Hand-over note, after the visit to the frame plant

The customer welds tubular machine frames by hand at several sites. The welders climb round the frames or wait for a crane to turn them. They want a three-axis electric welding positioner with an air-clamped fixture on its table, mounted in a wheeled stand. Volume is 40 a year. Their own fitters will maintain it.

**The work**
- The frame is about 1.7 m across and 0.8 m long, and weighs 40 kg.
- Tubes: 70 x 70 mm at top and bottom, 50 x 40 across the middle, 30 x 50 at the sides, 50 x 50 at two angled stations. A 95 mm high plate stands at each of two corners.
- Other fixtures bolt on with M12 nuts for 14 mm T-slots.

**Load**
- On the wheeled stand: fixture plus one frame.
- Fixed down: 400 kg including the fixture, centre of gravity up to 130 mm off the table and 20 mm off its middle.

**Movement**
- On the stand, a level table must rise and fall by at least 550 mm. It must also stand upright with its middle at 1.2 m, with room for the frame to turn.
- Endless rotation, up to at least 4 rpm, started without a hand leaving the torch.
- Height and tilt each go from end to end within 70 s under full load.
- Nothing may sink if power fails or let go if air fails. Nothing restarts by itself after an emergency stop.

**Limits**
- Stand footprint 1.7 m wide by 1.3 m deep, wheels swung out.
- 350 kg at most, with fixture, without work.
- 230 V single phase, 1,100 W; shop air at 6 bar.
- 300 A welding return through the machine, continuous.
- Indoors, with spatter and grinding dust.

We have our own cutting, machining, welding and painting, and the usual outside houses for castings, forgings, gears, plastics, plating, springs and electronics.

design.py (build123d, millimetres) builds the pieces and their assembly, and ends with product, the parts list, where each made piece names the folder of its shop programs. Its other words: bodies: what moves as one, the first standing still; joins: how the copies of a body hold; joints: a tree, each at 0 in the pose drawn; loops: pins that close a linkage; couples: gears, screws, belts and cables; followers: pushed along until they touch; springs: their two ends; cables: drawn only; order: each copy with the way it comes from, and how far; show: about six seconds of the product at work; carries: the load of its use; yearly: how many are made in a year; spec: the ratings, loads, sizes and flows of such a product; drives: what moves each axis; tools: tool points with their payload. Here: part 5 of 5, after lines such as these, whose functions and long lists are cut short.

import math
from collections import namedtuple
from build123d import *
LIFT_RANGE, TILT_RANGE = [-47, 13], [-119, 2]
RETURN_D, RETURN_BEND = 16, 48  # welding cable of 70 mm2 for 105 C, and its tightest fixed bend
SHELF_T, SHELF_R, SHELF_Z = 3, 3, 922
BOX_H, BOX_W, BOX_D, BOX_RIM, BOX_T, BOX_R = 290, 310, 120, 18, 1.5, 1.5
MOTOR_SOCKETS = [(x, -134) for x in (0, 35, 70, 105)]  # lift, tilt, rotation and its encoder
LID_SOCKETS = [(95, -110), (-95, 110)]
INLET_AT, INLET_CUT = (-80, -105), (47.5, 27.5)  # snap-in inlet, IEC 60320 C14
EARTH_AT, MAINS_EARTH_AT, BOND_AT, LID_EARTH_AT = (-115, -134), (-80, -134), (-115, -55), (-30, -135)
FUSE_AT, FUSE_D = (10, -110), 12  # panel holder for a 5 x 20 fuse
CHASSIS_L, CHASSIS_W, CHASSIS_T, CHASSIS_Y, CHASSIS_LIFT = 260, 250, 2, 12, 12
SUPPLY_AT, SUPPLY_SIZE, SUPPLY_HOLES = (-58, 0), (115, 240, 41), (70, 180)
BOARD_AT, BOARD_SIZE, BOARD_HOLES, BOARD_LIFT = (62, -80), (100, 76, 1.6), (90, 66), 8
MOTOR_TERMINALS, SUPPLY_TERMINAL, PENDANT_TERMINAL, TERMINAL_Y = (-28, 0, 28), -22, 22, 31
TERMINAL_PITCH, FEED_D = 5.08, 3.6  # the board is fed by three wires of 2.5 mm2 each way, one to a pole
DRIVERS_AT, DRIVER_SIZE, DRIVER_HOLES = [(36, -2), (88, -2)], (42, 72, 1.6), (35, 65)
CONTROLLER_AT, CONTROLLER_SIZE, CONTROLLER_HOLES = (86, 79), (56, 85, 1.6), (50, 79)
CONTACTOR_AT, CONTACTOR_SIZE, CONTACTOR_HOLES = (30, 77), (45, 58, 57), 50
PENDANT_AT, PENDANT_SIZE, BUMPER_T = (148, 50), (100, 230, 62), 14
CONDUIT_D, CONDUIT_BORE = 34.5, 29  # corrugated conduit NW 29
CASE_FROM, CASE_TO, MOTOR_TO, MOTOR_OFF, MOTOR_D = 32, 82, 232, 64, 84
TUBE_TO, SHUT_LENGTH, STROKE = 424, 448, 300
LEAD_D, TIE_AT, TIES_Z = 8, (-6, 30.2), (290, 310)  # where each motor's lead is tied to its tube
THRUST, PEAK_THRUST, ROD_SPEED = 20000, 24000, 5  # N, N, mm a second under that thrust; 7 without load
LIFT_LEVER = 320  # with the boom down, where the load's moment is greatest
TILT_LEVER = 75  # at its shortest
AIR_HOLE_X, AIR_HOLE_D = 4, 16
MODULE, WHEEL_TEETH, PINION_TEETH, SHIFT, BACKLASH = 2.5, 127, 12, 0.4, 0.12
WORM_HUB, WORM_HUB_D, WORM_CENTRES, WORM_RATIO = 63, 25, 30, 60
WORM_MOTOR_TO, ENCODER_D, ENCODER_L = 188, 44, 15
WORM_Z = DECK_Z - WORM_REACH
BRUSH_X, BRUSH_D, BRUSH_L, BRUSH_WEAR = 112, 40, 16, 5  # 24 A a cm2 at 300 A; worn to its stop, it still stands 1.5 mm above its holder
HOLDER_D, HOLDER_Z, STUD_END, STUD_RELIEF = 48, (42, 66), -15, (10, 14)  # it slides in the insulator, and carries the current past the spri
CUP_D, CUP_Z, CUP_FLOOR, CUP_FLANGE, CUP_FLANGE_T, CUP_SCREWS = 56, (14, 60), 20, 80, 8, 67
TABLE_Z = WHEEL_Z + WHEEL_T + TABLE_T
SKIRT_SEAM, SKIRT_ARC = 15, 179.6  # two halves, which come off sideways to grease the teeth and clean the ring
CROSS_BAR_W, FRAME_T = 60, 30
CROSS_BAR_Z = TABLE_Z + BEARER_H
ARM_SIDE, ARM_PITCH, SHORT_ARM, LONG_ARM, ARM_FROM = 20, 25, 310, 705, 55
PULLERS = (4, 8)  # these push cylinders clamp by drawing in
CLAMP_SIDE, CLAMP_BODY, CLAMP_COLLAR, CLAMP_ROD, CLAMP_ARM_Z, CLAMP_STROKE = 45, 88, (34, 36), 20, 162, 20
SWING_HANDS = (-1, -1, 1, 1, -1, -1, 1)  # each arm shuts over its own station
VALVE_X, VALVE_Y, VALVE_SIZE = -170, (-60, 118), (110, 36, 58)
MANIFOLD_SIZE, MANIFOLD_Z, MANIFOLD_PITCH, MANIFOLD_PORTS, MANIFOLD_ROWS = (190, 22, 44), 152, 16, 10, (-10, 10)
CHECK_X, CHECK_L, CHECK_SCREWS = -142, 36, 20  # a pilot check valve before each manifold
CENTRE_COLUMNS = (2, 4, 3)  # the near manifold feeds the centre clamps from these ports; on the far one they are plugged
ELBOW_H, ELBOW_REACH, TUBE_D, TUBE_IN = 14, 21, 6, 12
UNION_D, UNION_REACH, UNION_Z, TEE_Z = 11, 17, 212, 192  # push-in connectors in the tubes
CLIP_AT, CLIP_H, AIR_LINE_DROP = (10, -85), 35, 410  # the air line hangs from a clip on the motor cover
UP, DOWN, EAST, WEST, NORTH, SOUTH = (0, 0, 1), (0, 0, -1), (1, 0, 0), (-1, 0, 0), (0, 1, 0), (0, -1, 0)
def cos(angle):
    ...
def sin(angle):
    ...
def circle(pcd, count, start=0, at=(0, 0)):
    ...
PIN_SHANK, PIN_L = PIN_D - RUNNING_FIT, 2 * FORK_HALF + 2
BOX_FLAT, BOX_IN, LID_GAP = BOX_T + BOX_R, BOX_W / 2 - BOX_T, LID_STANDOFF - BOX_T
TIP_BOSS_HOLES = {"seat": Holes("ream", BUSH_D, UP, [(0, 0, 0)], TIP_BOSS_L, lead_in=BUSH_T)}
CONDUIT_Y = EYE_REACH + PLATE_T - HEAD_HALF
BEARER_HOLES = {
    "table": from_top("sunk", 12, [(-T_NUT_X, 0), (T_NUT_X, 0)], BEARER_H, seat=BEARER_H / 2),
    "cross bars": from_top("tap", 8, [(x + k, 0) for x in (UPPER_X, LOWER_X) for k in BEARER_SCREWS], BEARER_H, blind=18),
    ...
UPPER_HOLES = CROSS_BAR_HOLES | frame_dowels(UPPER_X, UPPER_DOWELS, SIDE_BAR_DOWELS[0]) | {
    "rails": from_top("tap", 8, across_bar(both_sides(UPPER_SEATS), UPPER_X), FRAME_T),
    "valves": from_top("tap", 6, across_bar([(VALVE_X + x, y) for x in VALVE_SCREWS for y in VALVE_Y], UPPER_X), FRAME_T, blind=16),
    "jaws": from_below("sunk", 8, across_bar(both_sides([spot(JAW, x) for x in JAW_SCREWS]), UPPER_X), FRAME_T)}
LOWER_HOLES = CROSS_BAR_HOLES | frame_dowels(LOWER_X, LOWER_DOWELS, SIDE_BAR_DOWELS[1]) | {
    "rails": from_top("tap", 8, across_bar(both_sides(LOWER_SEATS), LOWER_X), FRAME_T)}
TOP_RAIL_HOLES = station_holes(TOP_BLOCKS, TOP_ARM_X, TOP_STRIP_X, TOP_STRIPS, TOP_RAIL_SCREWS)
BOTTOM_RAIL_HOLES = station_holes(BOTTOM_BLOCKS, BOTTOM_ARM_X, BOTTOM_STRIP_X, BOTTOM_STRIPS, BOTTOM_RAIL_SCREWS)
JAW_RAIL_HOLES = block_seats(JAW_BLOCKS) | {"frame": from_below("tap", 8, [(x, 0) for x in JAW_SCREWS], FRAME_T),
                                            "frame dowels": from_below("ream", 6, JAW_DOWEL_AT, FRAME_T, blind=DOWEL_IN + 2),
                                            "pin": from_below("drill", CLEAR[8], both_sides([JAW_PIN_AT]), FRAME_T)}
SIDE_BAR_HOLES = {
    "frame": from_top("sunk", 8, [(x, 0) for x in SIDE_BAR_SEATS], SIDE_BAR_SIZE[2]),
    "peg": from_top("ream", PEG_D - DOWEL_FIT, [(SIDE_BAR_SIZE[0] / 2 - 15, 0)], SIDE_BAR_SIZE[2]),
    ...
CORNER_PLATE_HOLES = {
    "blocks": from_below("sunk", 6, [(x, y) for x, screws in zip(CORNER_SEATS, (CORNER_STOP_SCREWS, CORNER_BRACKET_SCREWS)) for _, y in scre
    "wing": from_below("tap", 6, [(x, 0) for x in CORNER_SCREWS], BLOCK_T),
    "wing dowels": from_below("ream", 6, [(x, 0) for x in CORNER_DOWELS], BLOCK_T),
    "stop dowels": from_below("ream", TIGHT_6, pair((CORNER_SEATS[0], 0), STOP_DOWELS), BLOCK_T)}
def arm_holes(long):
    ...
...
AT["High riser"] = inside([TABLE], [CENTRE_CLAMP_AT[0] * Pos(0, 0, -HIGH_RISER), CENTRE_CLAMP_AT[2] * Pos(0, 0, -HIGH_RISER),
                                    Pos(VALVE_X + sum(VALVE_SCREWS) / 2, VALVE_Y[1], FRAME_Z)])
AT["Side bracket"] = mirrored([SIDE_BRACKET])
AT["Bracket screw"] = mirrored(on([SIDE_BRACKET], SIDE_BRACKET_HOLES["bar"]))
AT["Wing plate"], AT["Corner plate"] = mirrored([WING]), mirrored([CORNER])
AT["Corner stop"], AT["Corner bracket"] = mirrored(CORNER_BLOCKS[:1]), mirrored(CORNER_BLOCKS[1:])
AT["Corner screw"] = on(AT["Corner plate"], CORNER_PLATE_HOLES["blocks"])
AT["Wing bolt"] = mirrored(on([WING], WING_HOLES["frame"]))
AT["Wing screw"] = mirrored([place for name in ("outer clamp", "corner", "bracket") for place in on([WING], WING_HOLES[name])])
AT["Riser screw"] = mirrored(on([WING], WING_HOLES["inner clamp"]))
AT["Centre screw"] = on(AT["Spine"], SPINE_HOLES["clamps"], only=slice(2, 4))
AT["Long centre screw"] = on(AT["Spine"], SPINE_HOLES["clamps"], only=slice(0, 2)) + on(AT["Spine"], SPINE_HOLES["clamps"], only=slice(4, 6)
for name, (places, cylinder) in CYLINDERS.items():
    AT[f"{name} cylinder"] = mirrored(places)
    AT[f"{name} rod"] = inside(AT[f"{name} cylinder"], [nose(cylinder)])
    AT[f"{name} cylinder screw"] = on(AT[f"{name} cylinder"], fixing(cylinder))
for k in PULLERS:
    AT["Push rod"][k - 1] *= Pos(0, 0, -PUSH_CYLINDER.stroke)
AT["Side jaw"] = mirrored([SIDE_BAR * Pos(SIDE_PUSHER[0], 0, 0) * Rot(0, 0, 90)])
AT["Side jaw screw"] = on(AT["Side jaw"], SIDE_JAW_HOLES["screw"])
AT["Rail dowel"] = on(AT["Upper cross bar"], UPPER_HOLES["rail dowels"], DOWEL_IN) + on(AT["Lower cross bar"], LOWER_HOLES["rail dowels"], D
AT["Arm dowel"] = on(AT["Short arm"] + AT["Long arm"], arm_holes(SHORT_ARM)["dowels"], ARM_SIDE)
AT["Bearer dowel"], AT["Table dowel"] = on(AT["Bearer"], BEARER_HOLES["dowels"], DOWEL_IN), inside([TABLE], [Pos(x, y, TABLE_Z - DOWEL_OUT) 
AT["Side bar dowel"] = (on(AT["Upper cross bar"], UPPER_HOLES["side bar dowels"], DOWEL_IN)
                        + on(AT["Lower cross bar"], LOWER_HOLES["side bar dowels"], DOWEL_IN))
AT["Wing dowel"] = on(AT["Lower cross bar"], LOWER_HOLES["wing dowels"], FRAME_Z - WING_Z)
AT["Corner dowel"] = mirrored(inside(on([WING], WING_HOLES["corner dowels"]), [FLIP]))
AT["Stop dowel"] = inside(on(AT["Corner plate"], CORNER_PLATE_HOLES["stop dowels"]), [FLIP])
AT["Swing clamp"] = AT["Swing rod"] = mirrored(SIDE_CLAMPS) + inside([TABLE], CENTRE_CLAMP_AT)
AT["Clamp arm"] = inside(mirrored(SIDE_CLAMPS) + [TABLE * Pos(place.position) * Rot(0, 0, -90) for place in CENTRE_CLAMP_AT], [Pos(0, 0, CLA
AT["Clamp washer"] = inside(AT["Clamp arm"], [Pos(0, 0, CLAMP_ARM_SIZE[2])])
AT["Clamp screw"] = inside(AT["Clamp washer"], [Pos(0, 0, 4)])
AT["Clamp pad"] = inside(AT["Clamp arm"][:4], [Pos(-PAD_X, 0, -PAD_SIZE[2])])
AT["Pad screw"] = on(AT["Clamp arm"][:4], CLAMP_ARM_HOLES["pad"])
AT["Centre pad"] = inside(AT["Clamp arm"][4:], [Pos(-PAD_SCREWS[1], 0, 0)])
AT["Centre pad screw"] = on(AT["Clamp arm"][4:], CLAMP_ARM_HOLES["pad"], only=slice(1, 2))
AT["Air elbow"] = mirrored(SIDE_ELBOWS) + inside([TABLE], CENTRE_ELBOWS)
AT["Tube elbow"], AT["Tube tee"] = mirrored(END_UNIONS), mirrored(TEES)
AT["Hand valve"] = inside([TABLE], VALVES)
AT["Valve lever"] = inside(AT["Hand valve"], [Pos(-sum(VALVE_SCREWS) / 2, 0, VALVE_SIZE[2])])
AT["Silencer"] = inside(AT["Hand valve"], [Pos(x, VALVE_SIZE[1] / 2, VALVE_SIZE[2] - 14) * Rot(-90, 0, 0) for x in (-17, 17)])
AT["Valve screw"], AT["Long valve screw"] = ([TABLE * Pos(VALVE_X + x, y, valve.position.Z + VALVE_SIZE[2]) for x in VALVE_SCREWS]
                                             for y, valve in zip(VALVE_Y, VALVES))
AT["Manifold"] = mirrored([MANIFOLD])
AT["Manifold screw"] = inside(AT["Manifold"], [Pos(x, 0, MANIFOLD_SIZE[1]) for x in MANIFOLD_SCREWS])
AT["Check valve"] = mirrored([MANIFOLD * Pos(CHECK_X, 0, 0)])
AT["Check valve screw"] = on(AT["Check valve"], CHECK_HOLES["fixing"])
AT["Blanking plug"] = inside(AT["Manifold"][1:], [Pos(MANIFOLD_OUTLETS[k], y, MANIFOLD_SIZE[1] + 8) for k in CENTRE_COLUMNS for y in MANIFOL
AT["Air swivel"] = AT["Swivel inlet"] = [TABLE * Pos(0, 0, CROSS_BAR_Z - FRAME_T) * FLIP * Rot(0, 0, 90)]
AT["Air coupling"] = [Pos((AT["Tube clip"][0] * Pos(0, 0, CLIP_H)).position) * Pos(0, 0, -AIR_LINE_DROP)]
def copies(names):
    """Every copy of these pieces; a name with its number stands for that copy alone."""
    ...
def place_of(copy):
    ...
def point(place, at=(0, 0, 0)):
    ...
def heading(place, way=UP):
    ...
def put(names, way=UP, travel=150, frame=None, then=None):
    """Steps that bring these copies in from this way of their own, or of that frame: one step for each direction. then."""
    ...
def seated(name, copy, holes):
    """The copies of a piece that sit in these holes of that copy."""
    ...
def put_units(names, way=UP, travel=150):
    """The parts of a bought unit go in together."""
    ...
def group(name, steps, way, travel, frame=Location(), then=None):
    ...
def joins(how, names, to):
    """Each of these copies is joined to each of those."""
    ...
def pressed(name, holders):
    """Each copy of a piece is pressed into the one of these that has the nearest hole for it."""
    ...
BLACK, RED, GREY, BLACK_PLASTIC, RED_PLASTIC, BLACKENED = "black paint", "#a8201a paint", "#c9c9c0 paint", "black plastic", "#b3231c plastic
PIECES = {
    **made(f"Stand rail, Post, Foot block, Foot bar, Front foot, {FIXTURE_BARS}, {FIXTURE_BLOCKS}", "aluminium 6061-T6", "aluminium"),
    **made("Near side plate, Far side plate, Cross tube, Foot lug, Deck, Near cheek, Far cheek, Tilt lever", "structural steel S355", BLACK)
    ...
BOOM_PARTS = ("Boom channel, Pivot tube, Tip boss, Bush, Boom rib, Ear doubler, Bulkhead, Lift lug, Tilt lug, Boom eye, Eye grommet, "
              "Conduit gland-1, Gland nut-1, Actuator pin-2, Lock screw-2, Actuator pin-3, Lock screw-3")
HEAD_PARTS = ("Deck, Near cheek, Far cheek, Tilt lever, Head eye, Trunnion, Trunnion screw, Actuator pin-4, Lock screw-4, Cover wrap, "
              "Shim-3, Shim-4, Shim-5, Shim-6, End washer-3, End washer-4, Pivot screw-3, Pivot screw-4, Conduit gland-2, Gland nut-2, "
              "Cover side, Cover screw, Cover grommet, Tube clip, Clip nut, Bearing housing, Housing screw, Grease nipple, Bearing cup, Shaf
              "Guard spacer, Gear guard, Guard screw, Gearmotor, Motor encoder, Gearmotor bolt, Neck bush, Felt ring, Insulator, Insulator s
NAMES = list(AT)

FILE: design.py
PISTONS = [(rod, body, CYLINDERS[name][1]) for name in CYLINDERS for rod, body in zip(copies(f"{name} rod"), copies(f"{name} cylinder"))]
PADS = len(AT["Clamp pad"])
PAD_PARTS = {k: (f"Clamp pad-{k}", f"Pad screw-{2 * k - 1}, Pad screw-{2 * k}") if k <= PADS else (f"Centre pad-{k - PADS}", f"Centre pad screw-{k - PADS}")
             for k in range(1, len(AT["Swing rod"]) + 1)}
SWINGS = {k: f"Clamp arm-{k}, Clamp washer-{k}, Clamp screw-{k}, {pad}, {screws}" for k, (pad, screws) in PAD_PARTS.items()}
SIDE_JAWS = {f"Push rod-{k}": [f"Side jaw-{n + 1}", f"Side jaw screw-{n + 1}"] for n, k in enumerate(PULLERS)}
AIR_BODIES = {**{rod.lower(): [rod, *SIDE_JAWS.get(rod, [])] for rod, *_ in PISTONS},
              **{f"swing arm-{k}": copies(f"Swing rod-{k}, {arm}") for k, arm in SWINGS.items()},
              **{lever.lower(): [lever] for lever in copies("Valve lever")}}
ON_TABLE = copies(", ".join(["Bearing cone", *NAMES[NAMES.index("Spindle"):NAMES.index("Swivel inlet")]]))
BODIES = {
    "frame": copies("Near side plate"), "boom": copies(BOOM_PARTS), "head": copies(HEAD_PARTS),
    "table": [copy for copy in ON_TABLE if not any(copy in body for body in AIR_BODIES.values())],
    "pinion": copies("Pinion, Gearmotor shaft, Key, Pinion washer, Pinion screw"), "brush": copies("Brush holder, Brush, Cable lug, Brush nut"),
    "lift actuator": copies("Actuator drive-1, Actuator tube-1, Tube cap-1, Cable tie-1"), "lift rod": ["Actuator rod-1"],
    "tilt actuator": copies("Actuator drive-2, Actuator tube-2, Tube cap-2, Cable tie-2"),
    "tilt rod": ["Actuator rod-2"], "swivel inlet": ["Swivel inlet-1"], "air coupling": ["Air coupling-1"], **AIR_BODIES}

# The welds are MAG fillets, and TIG seams on the box. Base, boom and head are bored and coated afterwards; the floor plate is masked and stays bright.
# Cut edges are broken before welding and coating: small pieces are tumbled, and plates over 300 long are dressed by hand and brushed.
# Screws in boom, head and table, and those of the boom pin, are set with medium-strength threadlocker.
JOINS = [
    *joins("weld", "Floor plate, Shelf, Cross tube", "Near side plate, Far side plate"),
    *joins("weld", "Cross tube, Foot lug, Anchor pad", "Floor plate"), *joins("weld", "Foot lug", "Cross tube"),
    *joins("weld", "Pivot tube, Tip boss, Boom rib, Ear doubler, Bulkhead, Lift lug, Tilt lug, Boom eye", "Boom channel"),
    *joins("weld", "Box roof, Box floor", "Control box"), *joins("weld", "Lift lug, Ear doubler", "Boom rib"), *joins("weld", "Tilt lug", "Bulkhead"),
    *joins("weld", "Near cheek, Far cheek, Tilt lever", "Deck"), *joins("weld", "Head eye", "Near cheek"), *joins("weld", "Cover side", "Cover wrap"),
    *joins("press", "Bush-1, Bush-2", "Pivot tube"), *pressed("Bush-3, Bush-4", {"Tip boss": TIP_BOSS_HOLES["seat"]}),
    *joins("press", "Bearing cup, Shaft seal", "Bearing housing"), *joins("press", "Bearing cone-1", "Spindle"), *joins("press", "Neck bush", "Deck"),
    *joins("solder", "Brush", "Brush holder"),
    *joins("press", "Cord connector", "Mains inlet"),  # it is plugged in, and its contacts hold it
    *joins("press", "Blanking plug", "Manifold-2"),  # the collet of the port holds it
    *joins("press", "Plate standoff, Lid standoff, Earth stud-1, Earth stud-3, Earth stud-4", "Control box"), *joins("press", "Earth stud-2", "Box lid"),
    *joins("press", "Box nut", "Box floor"), *joins("press", "Board standoff, Clinch nut", "Mounting plate"),
    *pressed("Rail dowel", {"Upper cross bar": UPPER_HOLES["rail dowels"], "Lower cross bar": LOWER_HOLES["rail dowels"]}),
    *pressed("Side bar dowel", {"Upper cross bar": UPPER_HOLES["side bar dowels"], "Lower cross bar": LOWER_HOLES["side bar dowels"]}),
    *pressed("Arm dowel", {"Short arm, Long arm": arm_holes(SHORT_ARM)["dowels"]}), *joins("press", "Wing dowel", "Lower cross bar"),
    *pressed("Bearer dowel", {"Bearer": BEARER_HOLES["dowels"]}), *pressed("Table dowel", {"Bearer": BEARER_HOLES["table dowels"]}),
    *joins("press", "Corner dowel-1, Corner dowel-2", "Wing plate-1"), *joins("press", "Corner dowel-3, Corner dowel-4", "Wing plate-2"),
    *pressed("Stop dowel", {"Corner plate": CORNER_PLATE_HOLES["stop dowels"]}),
    *pressed("Dowel", {"Top rail": TOP_RAIL_HOLES["dowels"], "Bottom rail": BOTTOM_RAIL_HOLES["dowels"], "Jaw rail": JAW_RAIL_HOLES["dowels"]}),
    *pressed("Peg", {"Short arm": arm_holes(SHORT_ARM)["peg"], "Long arm": arm_holes(LONG_ARM)["peg"], "Side bar": SIDE_BAR_HOLES["peg"]}),
    *joins("tie", "Cable tie-1", "Actuator tube-1"), *joins("tie", "Cable tie-2", "Actuator tube-2"),
    *joins("snap", "Mains inlet", "Box lid"), *joins("rests", "Pendant guard", "Shelf")]


def joint(kind, name, parent, child, place, axis, **more):
    return {"name": name, "type": kind, "on": parent, "moves": child, "at": point(place), "axis": heading(place, axis), **more}


def extension(drawn):
    return [round(SHUT_LENGTH - drawn, 1), round(SHUT_LENGTH + STROKE - drawn, 1)]


# The end switches are set to 478 and 736 mm between the pins for lift, and to 451 and 742 for tilt, inside the rods' whole stroke.
# The axes are driven by eye, and only while a switch is held. On the stand the upright fixture can meet a front post from lift -25 down,
# and the front feet and the floor near the foot of the lift; tipped right back it can meet the base. The drivers' current trips then stop the axis.
JOINTS = [
    joint("hinge", "lift", "frame", "boom", BOOM, SOUTH, range=LIFT_RANGE), joint("hinge", "tilt", "boom", "head", HEAD, NORTH, range=TILT_RANGE),
    joint("hinge", "rotation", "head", "table", TABLE, UP), joint("hinge", "pinion", "head", "pinion", PINION, UP),
    joint("slide", "brush", "head", "brush", BRUSH, UP, range=[-BRUSH_WEAR, BRUSH_WEAR]),
    joint("hinge", "lift foot", "frame", "lift actuator", PINS[0], NORTH),
    joint("slide", "lift stroke", "lift actuator", "lift rod", LIFT, UP, range=extension(LIFT_LENGTH)),
    joint("hinge", "tilt foot", "boom", "tilt actuator", PINS[2], NORTH),
    joint("slide", "tilt stroke", "tilt actuator", "tilt rod", TILT, UP, range=extension(TILT_LENGTH)),
    joint("cord", "air line", "head", "air coupling", AT["Air coupling"][0] * Pos(0, 0, AIR_LINE_DROP), DOWN, range=[0, 1]),
    joint("hinge", "swivel", "table", "swivel inlet", TABLE, UP),  # the air line holds the inlet still while the table turns
    # Air at 6 bar holds the rods, with 480 N in a push cylinder (415 where it pulls), 1180 in a jaw, 750 in a corner and 290 in a swing clamp.
    # If the supply is lost, the check valves keep it shut in.
    *[joint("slide", rod.lower(), "table", rod.lower(), place_of(rod), UP if rod in SIDE_JAWS else DOWN, range=[0, cylinder.stroke], holds_by=[body, rod])
      for rod, body, cylinder in PISTONS],
    *[joint("screw", f"clamp-{k}", "table", f"swing arm-{k}", place_of(f"Swing rod-{k}"), DOWN,
            range=sorted([0, 90 * hand]), pitch=4 * CLAMP_STROKE * hand, holds_by=[f"Swing clamp-{k}", f"Swing rod-{k}"])
      for k, hand in zip(SWINGS, SWING_HANDS)],
    *[joint("hinge", valve.lower(), "table", lever.lower(), place_of(lever), EAST, range=[0, 20], holds_by=[valve, lever])
      for valve, lever in zip(copies("Hand valve"), copies("Valve lever"))]]
CLAMPED = {j["name"]: sum(j["range"]) for j in JOINTS if j["moves"] in AIR_BODIES}


def piped(body, rod, holes, more=()):
    """A cylinder gets its elbows on the bench, and then goes onto its seat."""
    steps = [*put_units(f"{body}, {rod}"), *put(seated("Air elbow", body, holes), travel=20), *more]
    return group(body.lower(), steps, UP, 60, place_of(body))


def swing_clamp(k):
    arm = [*put(f"Clamp arm-{k}"), *put(f"Clamp washer-{k}"), *put(f"Clamp screw-{k}")]
    pad = [*put(PAD_PARTS[k][0], WEST), *put(PAD_PARTS[k][1])]
    return piped(f"Swing clamp-{k}", f"Swing rod-{k}", CLAMP_PORTS, arm + pad)


def cylinders(numbers):
    """These cylinders, each with its screws."""
    steps = []
    for rod, body, cylinder in PISTONS:
        if body in copies(numbers):
            steps += piped(body, rod, ports(cylinder.side, cylinder.length))
            steps += put(seated(f"{body.partition('-')[0]} screw", body, fixing(cylinder)), travel=80)
    return steps


def earth_point(k):
    return [*put(f"Earth stud-{k}", DOWN, 30), *put(f"Earth washer-{k}"), *put(f"Earth tag-{k}"), *put(f"Earth nut-{k}")]


def toward(frame, *move):
    return [round(v, 2) for v in (frame * Pos(*move)).position - frame.position]


WORLD = Location()
BOX_STEPS = [
    *put("Control box"), *put("Box roof, Box floor", EAST, 40), *put("Box nut", travel=20), *put("Lid standoff", DOWN, 20),
    *put("Plate standoff", DOWN, 30), *earth_point(1), *earth_point(3), *earth_point(4),
    *put("Panel socket-1, Panel socket-2, Panel socket-3, Signal socket", travel=40), *put("Socket nut-1, Socket nut-2, Socket nut-3, Socket nut-4"),
    *group("electrics", [
        *put("Mounting plate"), *put("Board standoff", DOWN, 20), *put("Clinch nut", travel=20),
        *put("Power supply, Contactor, Relay board, Speed controller, Actuator driver"),
        *put("Supply screw, Board screw, Contactor screw")], UP, 150, BOX),
    *put("Plate screw"), *put("Lid gasket", travel=30),
    *group("lid", [*put("Box lid"), *earth_point(2), *put("Mains inlet, Fuse holder, Control socket, Panel socket-4"),
                   *put("Fuse nut, Socket nut-5, Socket nut-6")], UP, 60, BOX),
    *put("Lid screw"), *put("Cable plug, Signal plug, Control plug, Cord connector")]
BOOM_STEPS = [
    *put("Boom channel"), *put("Boom rib, Bulkhead", DOWN, 300, BOOM), *put("Ear doubler, Lift lug, Tilt lug, Boom eye", DOWN, 300, BOOM),
    *put("Pivot tube", travel=420), *put("Tip boss", travel=40), *put("Bush", travel=30),
    *put("Eye grommet", travel=30), *put("Conduit gland-1", DOWN, 30, then=toward(BOOM, 0, 0, -120)),
    *put("Gland nut-1", travel=15, then=toward(BOOM, 0, 0, -120)),
    *put_units("Actuator drive-2, Actuator tube-2, Tube cap-2, Actuator rod-2", WEST, 200), *put("Actuator pin-3", travel=80, then=toward(BOOM, 0, 0, -100)),
    *put("Lock screw-3", travel=80, then=toward(BOOM, 0, 0, -100))]
HEAD_STEPS = [*put("Deck"), *put("Near cheek, Far cheek, Tilt lever", DOWN, 200, HEAD), *put("Head eye", DOWN, 100, HEAD),
              *put("Conduit gland-2", DOWN, 80), *put("Gland nut-2", travel=20, then=toward(HEAD, -200, 0, 0))]
# On the bench press, the upper cone's inner ring stands on a tube while the spindle is pressed through it.
SPINDLE_STEPS = [*put("Bearing housing"), *put_units("Bearing cup-1, Bearing cone-1", travel=60), *put("Shaft seal"), *put("Spindle"),
                 *put_units("Bearing cup-2, Bearing cone-2", travel=60), *put("Nilos ring", DOWN, 40), *put("Support washer", DOWN, 40), *put("Locknut", DOWN, 40)]

FIXTURE_STEPS = [
    *put("Top rail, Bottom rail, Jaw rail"), *put("Dowel"), *put("End block, Middle block, Jaw block, High stop, Low stop"),
    *put("Block screw, Jaw pin"), *put("Jaw nut"),
    *cylinders("Push cylinder-1, Push cylinder-2, Push cylinder-3, Push cylinder-5, Push cylinder-6, Push cylinder-7, Jaw cylinder"),
    *put("Guide strip"), *put("Strip screw"), *put("Short arm, Long arm", DOWN), *put("Arm dowel", DOWN, 60), *put("Arm screw"),
    *put("Upper cross bar, Lower cross bar", DOWN), *put("Rail dowel", DOWN, 60), *put("Rail screw, Jaw screw"),
    *put("Spine", DOWN), *put_units("Air swivel, Swivel inlet"), *put("High riser"),
    *[step for k in (5, 6, 7) for step in swing_clamp(k)], *put("Centre screw, Long centre screw"),
    *put("Low riser-1, Low riser-2, Low riser-5, Low riser-6"),
    *group("side bars", [*put("Side bar"), *put("Peg-3, Peg-6"), *put("Side bracket"), *put("Bracket screw"), *cylinders("Push cylinder-4, Push cylinder-8"),
                         *put("Side jaw", EAST, 80), *put("Side jaw screw", travel=80)], UP, 200, TABLE),
    *put("Side bar dowel", DOWN, 80), *put("Side bar screw"), *put("Peg-1, Peg-2, Peg-4, Peg-5"), *put("Low riser-3, Low riser-7", DOWN),
    *put("Tube elbow, Tube tee", DOWN, 60),
    *put("Wing plate", DOWN, frame=TABLE), *put("Wing dowel", DOWN, 80), *put("Low riser-4, Low riser-8"),
    *group("corners", [*put("Corner plate"), *put("Corner bracket"), *cylinders("Corner cylinder"), *put("Corner stop"),
                       *put("Stop dowel", DOWN, 60), *put("Corner screw")], UP, 150, TABLE), *put("Corner dowel", DOWN, 60),
    *[step for k in (1, 2, 3, 4) for step in swing_clamp(k)], *put("Wing bolt, Wing screw, Riser screw"),
    *group("bearers", [*put("Bearer"), *put("Bearer dowel", travel=40), *put("Table dowel", DOWN, 40)], DOWN, 150, TABLE), *put("Frame screw"),
    *put("Manifold, Check valve"), *put("Manifold screw, Check valve screw, Blanking plug"),
    {"put": copies("Hand valve, Valve lever, Silencer"), "from": heading(TABLE), "travel": 150}, *put("Valve screw, Long valve screw")]
ORDER = [
    *put("Floor plate"), *put("Anchor pad", DOWN), *put("Cross tube"), *put("Foot lug", UP, frame=WORLD), *put("Far side plate", DOWN),
    *put("Shelf", SOUTH), *put("Near side plate"),
    *put("Post"), *put("Base bolt"), *[step for name in ("Base washer", "Base nut") for k in range(1, 9)
                                       for step in put(f"{name}-{k}", travel=30, then=[-150 if k <= 4 else 150, 0, 30])],
    *put("Foot block", NORTH), *put("Post screw"), *put("Stand rail", DOWN), *put("Foot screw"),
    *put_units("Castor, Castor wheel", DOWN), *put("Castor bolt", travel=30),
    *put("Foot bar", DOWN), *put("Front foot", DOWN), *put("Foot bar screw"),
    *put("Welding socket"), *put("Welding socket nut", travel=50), *put("Welding plug"), *group("control box", BOX_STEPS, WEST, 400), *put("Box screw"),
    *put("Earth washer-5"), *put("Earth tag-5"), *put("Earth screw"),
    *put_units("Actuator drive-1, Actuator tube-1, Tube cap-1, Actuator rod-1"), *put("Actuator pin-1", travel=80, then=[0, 0, 200]),
    *put("Lock screw-1", travel=220),
    *group("boom", BOOM_STEPS, UP, 300), *put("Shim-1, Shim-2", UP, 100, WORLD), *put("Boom pin", travel=450), *put("Pin key", DOWN, 20),
    *put("End washer-1, End washer-2"), *put("Pivot screw-1, Pivot screw-2"),
    {"put": ["Actuator pin-2"], "path": [[0, PIN_L + 1, 0], toward(BOOM, 20, 0, 0), toward(BOOM, 0, 0, -250)]}, *put("Lock screw-2", travel=220),
    {"put": copies("Cable tie"), "in_place": "tied"},
    *group("head", HEAD_STEPS, EAST, 400, BOOM), *put("Shim-3, Shim-4", DOWN, 150, HEAD), *put("Trunnion", travel=100, then=toward(HEAD, 0, 0, -200)),
    *put("Trunnion screw", travel=100, then=toward(HEAD, 0, 0, -200)),
    *put("Shim-5, Shim-6"), *put("End washer-3, End washer-4"), *put("Pivot screw-3, Pivot screw-4"),
    *put("Actuator pin-4", travel=80, then=toward(HEAD, 150, 0, 0)), *put("Lock screw-4", travel=80, then=toward(HEAD, 150, 0, 0)),
    *group("spindle", SPINDLE_STEPS, UP, 200, HEAD), *put("Housing screw"), *put("Grease nipple", travel=120),
    # The pinion's shaft lines the worm box up with the neck bush before the box is bolted tight.
    *put("Neck bush"), *put("Felt ring"), *put_units("Gearmotor, Gearmotor shaft, Motor encoder", DOWN),
    *group("pinion", [*put("Pinion"), *put("Key", EAST, 10)], UP, 150, HEAD), *put("Pinion washer", travel=20), *put("Pinion screw", travel=30),
    *put("Gearmotor bolt"), *put("Guard spacer"), *put("Gear guard"), *put("Guard screw"),
    *group("gear wheel", [*put("Gear wheel"), *put("Slip ring", DOWN), *put("Ring screw")], UP, 60, HEAD),
    *put("Table"), *put("Hub screw"), *put("Skirt", (-sin(SKIRT_SEAM), cos(SKIRT_SEAM), 0), 250), *put("Skirt screw"), *put("T-nut", EAST),
    # The brush goes in from below, so that it is changed with the table on.
    *group("brush", [*put("Insulator"), *put("Brush spring"), *group("plunger", [*put("Brush holder"), *put("Brush")], UP, 100, HEAD),
                     *put("Brush nut-1", travel=40), *put("Cable lug", DOWN, 40), *put("Brush nut-2", travel=40)], DOWN, 60, HEAD, toward(HEAD, 200, 0, 0)),
    *put("Insulator screw", travel=60),
    *group("motor cover", [*put("Cover wrap"), *put("Cover side-1"), *put("Cover side-2", DOWN), *put("Cover grommet"),
                           *put("Tube clip"), *put("Clip nut", travel=30)], DOWN, 150, HEAD), *put("Cover screw", travel=14),
    *group("fixture", FIXTURE_STEPS, UP, 200, TABLE), *put("Table screw", travel=300),
    {"put": copies("Pendant case, Pendant guard, Pendant knob, Stop button, Start button"), "from": list(UP), "travel": 150},
    *put_units("Pedal base, Pedal hood"), *put("Earth clamp, Mains plug, Air coupling", frame=WORLD)]


def lead(d, finish, *stretches):
    """A cable that sweeps round these corners, and hangs free from one body to the next. Each stretch is (body, place, corners)."""
    corners = [(body, (place * Pos(p)).position) for body, place, points in stretches for p in points]
    shares = [0] + [0.5] * (len(corners) - 3) + [1]
    through = [[first, [round(v, 3) for v in a + (b - a) * share], [round(v, 3) for v in (b - a).normalized()]]
               for (first, a), (second, b), share in zip(corners, corners[1:], shares) if first == second]
    return {"d": d, "finish": finish, "through": through}


def wire(d, colour, start, end, top):
    """A wire in the control box from one terminal to another, arched to this height over the mounting plate."""
    return lead(d, f"{colour} plastic", ("frame", CHASSIS, [start, (*start[:2], top), (*end[:2], top), end]))


def shifted(points, by):
    return [Vector(p) + Vector(by) for p in points]


def tube(corners, side=1):
    return lead(TUBE_D, BLACK_PLASTIC, ("table", TABLE, [(x, side * y, z) for x, y, z in corners]))


def straight(start, end):
    return [start.position, (start.position + end.position) / 2, end.position]


def leaving(outlet):
    """A tube leaves an outlet along its x."""
    return [outlet.position, (outlet * Pos(25, 0, 0)).position]


def tube_pair(outlets, column, via, side):
    """The two tubes of a cylinder, from these outlets to a column of the manifold."""
    return [tube([*leaving(outlet), *shifted(via, [0.3 * row] * 3),
                  *[(MANIFOLD * Pos(MANIFOLD_OUTLETS[column], row, MANIFOLD_SIZE[1] + out)).position for out in (45, 8)]], side)
            for outlet, row in zip(outlets, MANIFOLD_ROWS)]


of_elbows = lambda elbows_: inside(elbows_, [Pos(ELBOW_REACH, 0, ELBOW_H)])
of_connectors = lambda connectors, turn=0: inside(connectors, [Rot(0, 0, turn) * Pos(UNION_REACH, 0, 0)])
SIDE_OUTLETS = [*of_connectors(END_UNIONS), *of_elbows(SIDE_ELBOWS[4:6]), *of_connectors(TEES), *of_elbows(SIDE_ELBOWS[10:])]
# manifold column and way of each pair of tubes, in the order of the outlets
SIDE_ROUTES = [
    (0, [(-362, -120, 212), (-290, -135, 212), (-215, -160, 180), (-125, -195, 160)]),
    (9, [(360, -140, 205), (295, -165, 196), (190, -215, 180), (110, -215, 160)]), (7, [(64, -125, 345), (62, -135, 215), (50, -220, 214), (42, -226, 156)]),
    (1, [(72, -490, 191), (66, -400, 191), (20, -320, 170), (-50, -250, 150)]),
    (8, [(175, -580, 305), (195, -520, 215), (190, -380, 190), (85, -260, 150)]), (6, [(55, -520, 215), (78, -460, 205), (70, -370, 195), (30, -260, 155)]),
    (5, [(172, -470, 222), (174, -400, 215), (165, -320, 175), (25, -280, 140)])]
CENTRE_ROUTES = list(zip(CENTRE_COLUMNS, (
    [(-240, -115, 250), (-240, -140, 205), (-180, -210, 185), (-48, -235, 175)], [(55, -110, 245), (10, -140, 215), (-2, -220, 214), (-8, -226, 156)],
    [(225, -115, 260), (205, -150, 185), (130, -250, 135), (-8, -250, 130)])))
JAW_ROUTES = [[(-186, -484, 236), (-200, -505, 190)], [(-124, -455, 240), (-190, -458, 240), (-188, -472, 190)]]  # each jaw is fed from its side's tees
AIR_TUBES = [
    *[t for outlets, routes, sides in ((SIDE_OUTLETS, SIDE_ROUTES, (1, -1)), (of_elbows(CENTRE_ELBOWS), CENTRE_ROUTES, (1,))) for side in sides
      for k, (column, via) in enumerate(routes) for t in tube_pair(outlets[2 * k:2 * k + 2], column, via, side)],
    *[tube(straight(outlet, connector * Pos(0, 0, UNION_REACH)), side)
      for outlet, connector in zip(of_elbows(SIDE_ELBOWS[:4] + SIDE_ELBOWS[6:8]), END_UNIONS + TEES) for side in (1, -1)],
    *[tube([outlet.position, (outlet * Pos(6, 0, 0)).position, (outlet * Pos(16, 0, 8)).position, *via, *leaving(tee)[::-1]], side)
      for outlet, via, tee in zip(of_elbows(SIDE_ELBOWS[8:10]), JAW_ROUTES, of_connectors(TEES, 180)) for side in (1, -1)]]
valve_port = lambda valve, k: [(VALVES[valve] * Pos(VALVE_PORTS[k], -VALVE_SIZE[1] / 2 - out, VALVE_SIZE[2] - 18)).position for out in (16, 50)]
gallery = lambda x, row: MANIFOLD * Pos(x, MANIFOLD_ROWS[row], MANIFOLD_SIZE[1] / 2)
feed = lambda row, side: [(p.X, side * p.Y, p.Z) for p in (gallery(CHECK_X - CHECK_L / 2 - out, row).position for out in (75 - 20 * row, 8))]
outlet = lambda side: [(0, side * y, CROSS_BAR_Z - FRAME_T - 12) for y in (52, 22)]
AIR_FEEDS = [
    tube([*valve_port(0, 0), (-222, -125, 215), *feed(1, 1)]), tube([*valve_port(0, 2), (-260, -135, 230), *feed(0, 1)]),
    tube([*valve_port(0, 1), (-90, -125, 300), (-70, -48, 230), (-60, -48, 158), *outlet(-1)]),
    tube([*valve_port(1, 0), (-80, 185, 295), (-72, 145, 172), (-225, 165, 180), *feed(1, -1)]),
    tube([*valve_port(1, 2), (-265, 175, 310), (-265, 125, 230), *feed(0, -1)]),
    tube([*valve_port(1, 1), (-90, 195, 325), (-65, 60, 270), (-60, 48, 158), *outlet(1)]),
    *[tube(straight(gallery(CHECK_X + CHECK_L / 2 + 8, row), gallery(-MANIFOLD_SIZE[0] / 2 - 8, row)), side) for row in (0, 1) for side in (1, -1)]]

supply = lambda k: (SUPPLY_AT[0] + 9.5 * (k - 4), SUPPLY_AT[1] + 8 - SUPPLY_SIZE[1] / 2, CHASSIS_T + SUPPLY_SIZE[2] - 13)
terminal = lambda x, side=1: (BOARD_AT[0] + x, BOARD_AT[1] + side * (TERMINAL_Y + 7), BOARD_LIFT + BOARD_SIZE[2] + 5)
contact = lambda x, side: (CONTACTOR_AT[0] + x, CONTACTOR_AT[1] + side * 15, CHASSIS_T + CONTACTOR_SIZE[2] - 12)
supply_pole = lambda k: terminal(SUPPLY_TERMINAL + TERMINAL_PITCH * (k - 2.5), -1)
driver = lambda k, x, side: (DRIVERS_AT[k][0] + x, DRIVERS_AT[k][1] + side * (DRIVER_SIZE[1] / 2 - 10), BOARD_LIFT + DRIVER_SIZE[2] + 12)
controller = lambda k: (CONTROLLER_AT[0] - 19, CONTROLLER_AT[1] + 6.5 * (k - 2.5), BOARD_LIFT + CONTROLLER_SIZE[2] + 10)
in_box = lambda x, y, z: (x, y - CHASSIS_Y, z - CHASSIS_LIFT)
on_lid = lambda x, y, deep: in_box(x, y, BOX_D + LID_GAP + BOX_T - deep)
inlet = lambda x: on_lid(INLET_AT[0] + x, INLET_AT[1], 24)
fuse_tag = lambda x: on_lid(FUSE_AT[0] + x, FUSE_AT[1], 30)
PENDANT_PINS, PEDAL_PINS = (on_lid(*at, 16) for at in LID_SOCKETS)
MOTOR_PINS = [in_box(*at, 16) for at in MOTOR_SOCKETS]
EARTH_TAG, MAINS_TAG = (in_box(x + 4, y - 3, BOX_T + 1.6) for x, y in (EARTH_AT, MAINS_EARTH_AT))
LID_TAG = on_lid(LID_EARTH_AT[0] - 4, LID_EARTH_AT[1] - 3, BOX_T + 1.6)
COIL, COIL_RETURN, HOLD_IN, HOLD_OUT = contact(17, -1), contact(17, 1), contact(6, 1), contact(6, -1)
BOX_WIRES = [
    wire(2.5, "brown", supply(0), inlet(-12), 58), wire(2.5, "blue", supply(1), inlet(12), 58),
    wire(2.5, "green", MAINS_TAG, inlet(0), 50), wire(2.5, "green", EARTH_TAG, supply(2), 55), wire(2.5, "green", EARTH_TAG, LID_TAG, 62),
    wire(5, "red", supply(8), contact(-12, 1), 84), *[wire(FEED_D, "red", contact(x, -1), supply_pole(k), 72) for k, x in enumerate((-18, -12, -6))],
    *[wire(FEED_D, "black", supply(3 + k), supply_pole(5 - k), top) for k, top in enumerate((67, 62, 57))],
    wire(2, "red", supply(7), fuse_tag(-3), 56), wire(2, "red", fuse_tag(3), PENDANT_PINS, 60),
    wire(2, "red", HOLD_IN, PENDANT_PINS, 78), wire(2, "orange", HOLD_OUT, COIL, 66), wire(2, "orange", COIL, PENDANT_PINS, 74),
    wire(2, "black", supply(3), COIL_RETURN, 90), wire(2, "orange", COIL, terminal(PENDANT_TERMINAL - 9, -1), 68),
    wire(2, "red", terminal(PENDANT_TERMINAL - 5, -1), PENDANT_PINS, 50),
    wire(2, "red", fuse_tag(3), PEDAL_PINS, 84), wire(2, "grey", terminal(PENDANT_TERMINAL + 2, -1), PEDAL_PINS, 70),
    *[wire(3, colour, terminal(x + 2.5 * side), end, 36 + 4 * k)
      for side, colour in ((-1, "red"), (1, "black"))
      for k, (x, end) in enumerate(zip(MOTOR_TERMINALS, (driver(0, 3 * side - 6, -1), driver(1, 3 * side - 6, -1), controller(0.5 + side / 2))))],
    *[wire(2, "white", terminal(PENDANT_TERMINAL - 2, -1), driver(k, -8, 1), 52) for k in (0, 1)],
    wire(2, "white", terminal(PENDANT_TERMINAL + 5, -1), controller(4), 56),
    *[wire(3, "grey", start, PENDANT_PINS, 60) for start in (driver(0, 6, 1), driver(1, 6, 1), controller(5))],
    *[wire(d, "grey", start, pins, 46) for d, start, pins in zip((5, 5, 5, 4), (driver(0, 6, -1), driver(1, 6, -1), controller(2), controller(3)), MOTOR_PINS)]]

plug = lambda k: ("frame", SOCKETS[k], [(0, 0, 44), (0, 0, 85)])
GLANDS = [BOOM.inverse() * AT["Conduit gland"][0], IN_EYE]
in_gland = lambda k, *along: [(GLANDS[k] * Pos(0, 0, z)).position for z in along]
CONDUIT_WAY = [*in_gland(0, -10, -60, -150), (385, -146, -208), (480, -130, -268), (548, -122, -190)]


def through_conduit(across, *beyond):
    """The stretches of a cable that lies this far from the middle of the conduit, and goes on by these corners in the head."""
    return [(body, place, shifted(points, (0, across, 0)))
            for body, place, points in (("boom", BOOM, [*in_gland(0, 80, 20), *CONDUIT_WAY[1:]]), ("head", HEAD, [*in_gland(1, -90), *beyond]))]


def return_bow():
    """The corners of the one bend in which the welding return turns from the outer wall of the head's gland toward the brush."""
    middle = (IN_EYE * Pos(0, 6 - RETURN_BEND, -10)).position
    octagon = circle(2 * RETURN_BEND / cos(22.5), 8, 67.5, (middle.X, middle.Z))
    return [(x, CONDUIT_Y, z) for x, z in octagon[4::-1]]


def tied(z):
    """A lead runs up its actuator's tube through the tie, and back to the gear case."""
    bow = [(0, 8, -120), (0, 0, -20), (0, 0, 20), (34, 26, 20), (54, 34, -25), (46, 32, -80), (40, 50, -170)]
    return [*shifted(bow, (*TIE_AT, z)), (MOTOR_OFF / 2, 80, CASE_FROM + 25), (MOTOR_OFF / 2, 35, CASE_FROM + 25)]


RUBBER, AIR_BLUE = "black rubber", "#2a5caa plastic"
SPINDLE_WAY = [(0, 0, 60), (0, 0, 0), (AIR_HOLE_X, 0, -58), (AIR_HOLE_X, 0, -118), (-28, -40, -122)]
AIR_LINE = lead(TUBE_D, AIR_BLUE, ("swivel inlet", AT["Swivel inlet"][0], [(0, 0, 42), (0, 0, 70)]), ("head", HEAD, SPINDLE_WAY),
                ("head", AT["Tube clip"][0], [(-38, 0, CLIP_H), (0, 0, CLIP_H)]))
AIR_LINE["through"].append(["air coupling", point(AT["Air coupling"][0]), list(DOWN)])
BOND_TAG, FRAME_TAG = AT["Earth tag"][3] * Pos(4, 0, 1), AT["Earth tag"][4] * Pos(0, 4, 1)

# Rails. Mains: 230 V, 1100 W at most, from the plug through the fused, switched inlet to the supply.
# Earth: the incoming wire has a stud of its own on the box; other studs bond supply, lid and frame.
# The sheet is masked round each stud, and a toothed washer lies under each tag.
# 24 V 42 A from the supply: through the contactor to the relay board. The motors draw 28 A at their ratings and 37 A at their peaks.
# Stop: supply, 2 A fuse, emergency stop, start button, coil. The contactor holds itself by its auxiliary contact, so nothing restarts until start is pressed.
# Relay K1 drops with the coil, and takes the enable from all three drivers; the pedal (socket 6) runs the table through K2.
# Lift and tilt motors, 10 A and 12 A at peak: fuse F1 or F2 of 15 A, a driver each, sockets 1 and 2; their end switches are built in.
# The drivers ramp up in half a second, and trip at 12 A. On the castor stand they are set to 4.5 A, which softens a collision but is no guard against tipping.
# Rotation motor, 8 A and 13 A at peak: fuse F3 of 20 A, the speed controller, socket 3 and the conduit; its encoder comes back by socket 4.
# The hand control (socket 5) works the drivers' direction inputs, and the controller's direction and speed.
# Welding return, 300 A in 70 mm2: table, gear wheel, slip ring, brush, holder, lug, conduit, socket, plug and clamp.
# It warms the conduit, so this and the leads in it are rated for 105 C too.
# Air, 6 bar: coupling, spindle, rotary union, and for each side a hand valve, a check valve and a manifold. The tubes are spatter-proof.
CABLES = [
    lead(8, RUBBER, ("frame", AT["Cord connector"][0], [(0, 0, 56), (0, 0, 130)]),
         ("frame", WORLD, [(-60, -190, 520), (-150, -135, 230), (-200, -200, 4),
                           (-90, -130, 4), (-130, 70, 4), (-40, 90, 4), (20, -80, 12), (190, -185, 4), (360, -125, 12),
                           (560, -210, 4), (510, -420, 4), (290, -320, 4), (300, -140, 12), (480, -220, 12), (430, -480, 12)]),
         ("frame", AT["Mains plug"][0], [(0, 0, 110), (0, 0, 68)])),
    lead(6, RUBBER, plug(5),
         ("frame", WORLD, [(-40, 60, 480), (-30, 170, 240), (-20, 340, 60),
                           (150, 400, 3), (160, 530, 10), (80, 540, 10), (55, 460, 10), (110, 330, 10), (170, 90, 3),
                           (330, 60, 3), (460, 165, 3), (630, 170, 3), (660, 330, 3), (400, 480, 16), (250, 420, 3), (290, 290, 3), (470, 290, 3),
                           (510, 440, 10), (330, 520, 10), (270, 350, 10), (440, 320, 10), (440, 470, 17), (300, 600, 10), (190, 790, 3), (60, 720, 3),
                           (100, 540, 3), (300, 560, 10)]),
         ("frame", AT["Pedal base"][0], [(-70, 0, 12), (-24, 0, 12)])),
    # The hand control's lead is 4.5 m long, so that it is carried to the work; what is spare lies behind the base.
    lead(8, RUBBER, plug(4),
         ("frame", WORLD, [(20, -50, 640), (-20, 60, 400), (-70, 150, 4), (-250, 210, 12), (-260, 420, 4), (-60, 440, 12), (-40, 230, 20), (-230, 190, 20),
                           (-290, 390, 12), (-110, 470, 20), (-30, 280, 28), (-130, 150, 28), (-50, 60, 300), (-25, -130, 760), (-10, -175, SHELF_Z + 20),
                           (70, -190, SHELF_Z + 4), (PENDANT_AT[0], -185, SHELF_Z + 6)]),
         ("frame", PENDANT, [(0, -180, 30), (0, 4 - PENDANT_SIZE[1] / 2, 30)])),
    lead(3, "green plastic", ("frame", BOND_TAG, [(0, 0, 0), (0, 0, 28)]), ("frame", WORLD, [(305, -30, 520)]), ("frame", FRAME_TAG, [(0, 0, 22), (0, 0, 0)])),
    lead(RETURN_D, RUBBER, ("frame", WELD_SOCKET, [(0, 0, 96), (0, 0, 140)]),
         ("frame", WORLD, [(235, -330, 400), (130, -320, 215), (-30, -420, 150), (-270, -450, 8), (-370, -220, 8),
                           (-560, 200, 8), (-330, 400, 8), (-170, 300, 8), (-420, 160, 24), (-480, -110, 24), (-385, -175, 24)]),
         ("frame", AT["Earth clamp"][0], [(-100, 0, 20), (-45, 0, 20)])),
    lead(LEAD_D, RUBBER, plug(0), ("frame", WORLD, [(385, -70, 640), (372, 50, 630)]), ("lift actuator", LIFT, tied(TIES_Z[0]))),
    # Four leads cross the lift joint in a bow of slack in front of the box.
    lead(LEAD_D, RUBBER, plug(1), ("frame", WORLD, [(388, -92, 716), (412, -74, 778)]),
         ("boom", BOOM, [(50, -75, -135), (125, -70, -125), (140, -35, -62), (165, 25, -62), (195, 66, -95)]), ("tilt actuator", TILT, tied(TIES_Z[1]))),
    lead(CONDUIT_D, "#24485c plastic", ("boom", BOOM, CONDUIT_WAY), ("head", HEAD, in_gland(1, -90, -45, -10))),
    lead(7, RUBBER, plug(2), ("frame", WORLD, [(378, -100, 726), (402, -84, 780)]), *through_conduit(10.8, *in_gland(1, -30, 20)),
         ("head", WORM, [(WORM_CENTRES + 52, -160, WORM_Z), (WORM_CENTRES + 38, -160, WORM_Z)])),
    lead(5, RUBBER, plug(3), ("frame", WORLD, [(376, -120, 748), (396, -116, 788)]), *through_conduit(-11.7, *in_gland(1, -30, 10, 28)),
         ("head", AT["Motor encoder"][0], [(ENCODER_D / 2 + 14, 0, ENCODER_L / 2), (ENCODER_D / 2, 0, ENCODER_L / 2)])),
    # The welding return bows toward the middle of the base, so that the raised boom does not draw it tight at its socket
    lead(RETURN_D, RUBBER, ("frame", WELD_SOCKET, [(0, 0, -46), (0, 0, -140)]), ("frame", WORLD, [(300, -45, 660), (340, -50, 745), (360, -95, 810)]),
         *through_conduit(-0.8, *return_bow()),
         ("brush", AT["Cable lug"][0], [(100, 0, -8), (46, 0, -8)])),
    AIR_LINE, *BOX_WIRES, *AIR_TUBES, *AIR_FEEDS]

product = {
    "name": "Three-axis welding positioner with pneumatic fixture",
    "yearly": 40,
    "pieces": PIECES,
    "bodies": BODIES,
    "joins": JOINS,
    "joints": JOINTS,
    "loops": [{"between": ["lift rod", "boom"], "at": point(PINS[1]), "axis": list(NORTH)},
              {"between": ["tilt rod", "head"], "at": point(PINS[3]), "axis": list(NORTH)}],
    "couples": [{"follows": "pinion", "drive": "rotation", "ratio": -WHEEL_TEETH / PINION_TEETH, "between": ["Pinion-1", "Gear wheel-1"]}],
    "followers": [{"joint": "brush", "between": ["Brush-1", "Slip ring-1"], "toward": 1}],
    "springs": [{"copy": "Brush spring-1", "from": ["head", point(BRUSH, (0, 0, CUP_FLOOR))], "to": ["brush", point(BRUSH, (0, 0, HOLDER_Z[0]))]}],
    "drives": [
        # The lever changes with the angle. With the rated load 130 mm off the table, the rod pushes 14 kN at the foot of the lift and 17 kN at its top,
        # where the lever is 161 mm; the torque is given for the foot, and the speed is the mean without load
        {"joint": "lift", "by": ["Actuator drive-1", "Actuator rod-1"], "rated": THRUST * LIFT_LEVER / 1000, "peak": PEAK_THRUST * LIFT_LEVER / 1000,
         "speed": 1.6, "brake": True},
        {"joint": "tilt", "by": ["Actuator drive-2", "Actuator rod-2"], "rated": THRUST * TILT_LEVER / 1000, "peak": PEAK_THRUST * TILT_LEVER / 1000,
         "speed": 2.9, "brake": True},
        # 14 N m at 50 rpm from the gear motor, through the spur stage. It needs no brake: its worm locks itself, and its encoder keeps the speed even.
        {"joint": "rotation", "by": ["Gearmotor-1", "Gearmotor shaft-1"], "rated": 120, "peak": 200, "speed": 28, "brake": False}],
    # The rating includes the fixture, and holds with the base anchored to the floor; on the castor stand the fixture takes the 40 kg under carries.
    "tools": [{"on": "Table-1", "at": point(TABLE, (0, 0, TABLE_Z)), "payload_kg": 400}],
    "carries": [{"on": copies("High stop-1, High stop-3, Middle block, End block-2, End block-4"), "newtons": 400}],
    "cables": CABLES,
    "order": ORDER,
    "show": [
        {"move": {"tilt": -72}, "seconds": 1.2}, {"move": {"lift": -30, "tilt": -102}, "seconds": 1.2},
        {"move": CLAMPED, "seconds": 0.6}, {"move": {"rotation": 180, "swivel": -180}, "seconds": 1.6, "steady": True},
        {"move": {"lift": 0, "tilt": -30}, "seconds": 1.2}, {"move": {"tilt": 0, "rotation": 360, "swivel": -360}, "seconds": 1.6},
        {"move": dict.fromkeys(CLAMPED, 0), "seconds": 0.6}],
    "spec": {
        "grams": 286000,  # an estimate: positioner 165 kg, stand 41 and fixture 80
        "volts": 230, "watts": 1100,
        # 400 kg, up to 130 mm off the table and 20 mm off its middle, with the weight of the links
        "loads": [{"joint": "lift", "newton_metres": 4600}, {"joint": "tilt", "newton_metres": 1100}, {"joint": "rotation", "newton_metres": 80},
                  *[{"in": copy, "bar": 6} for copy in copies("Manifold")]]},  # shop air
}
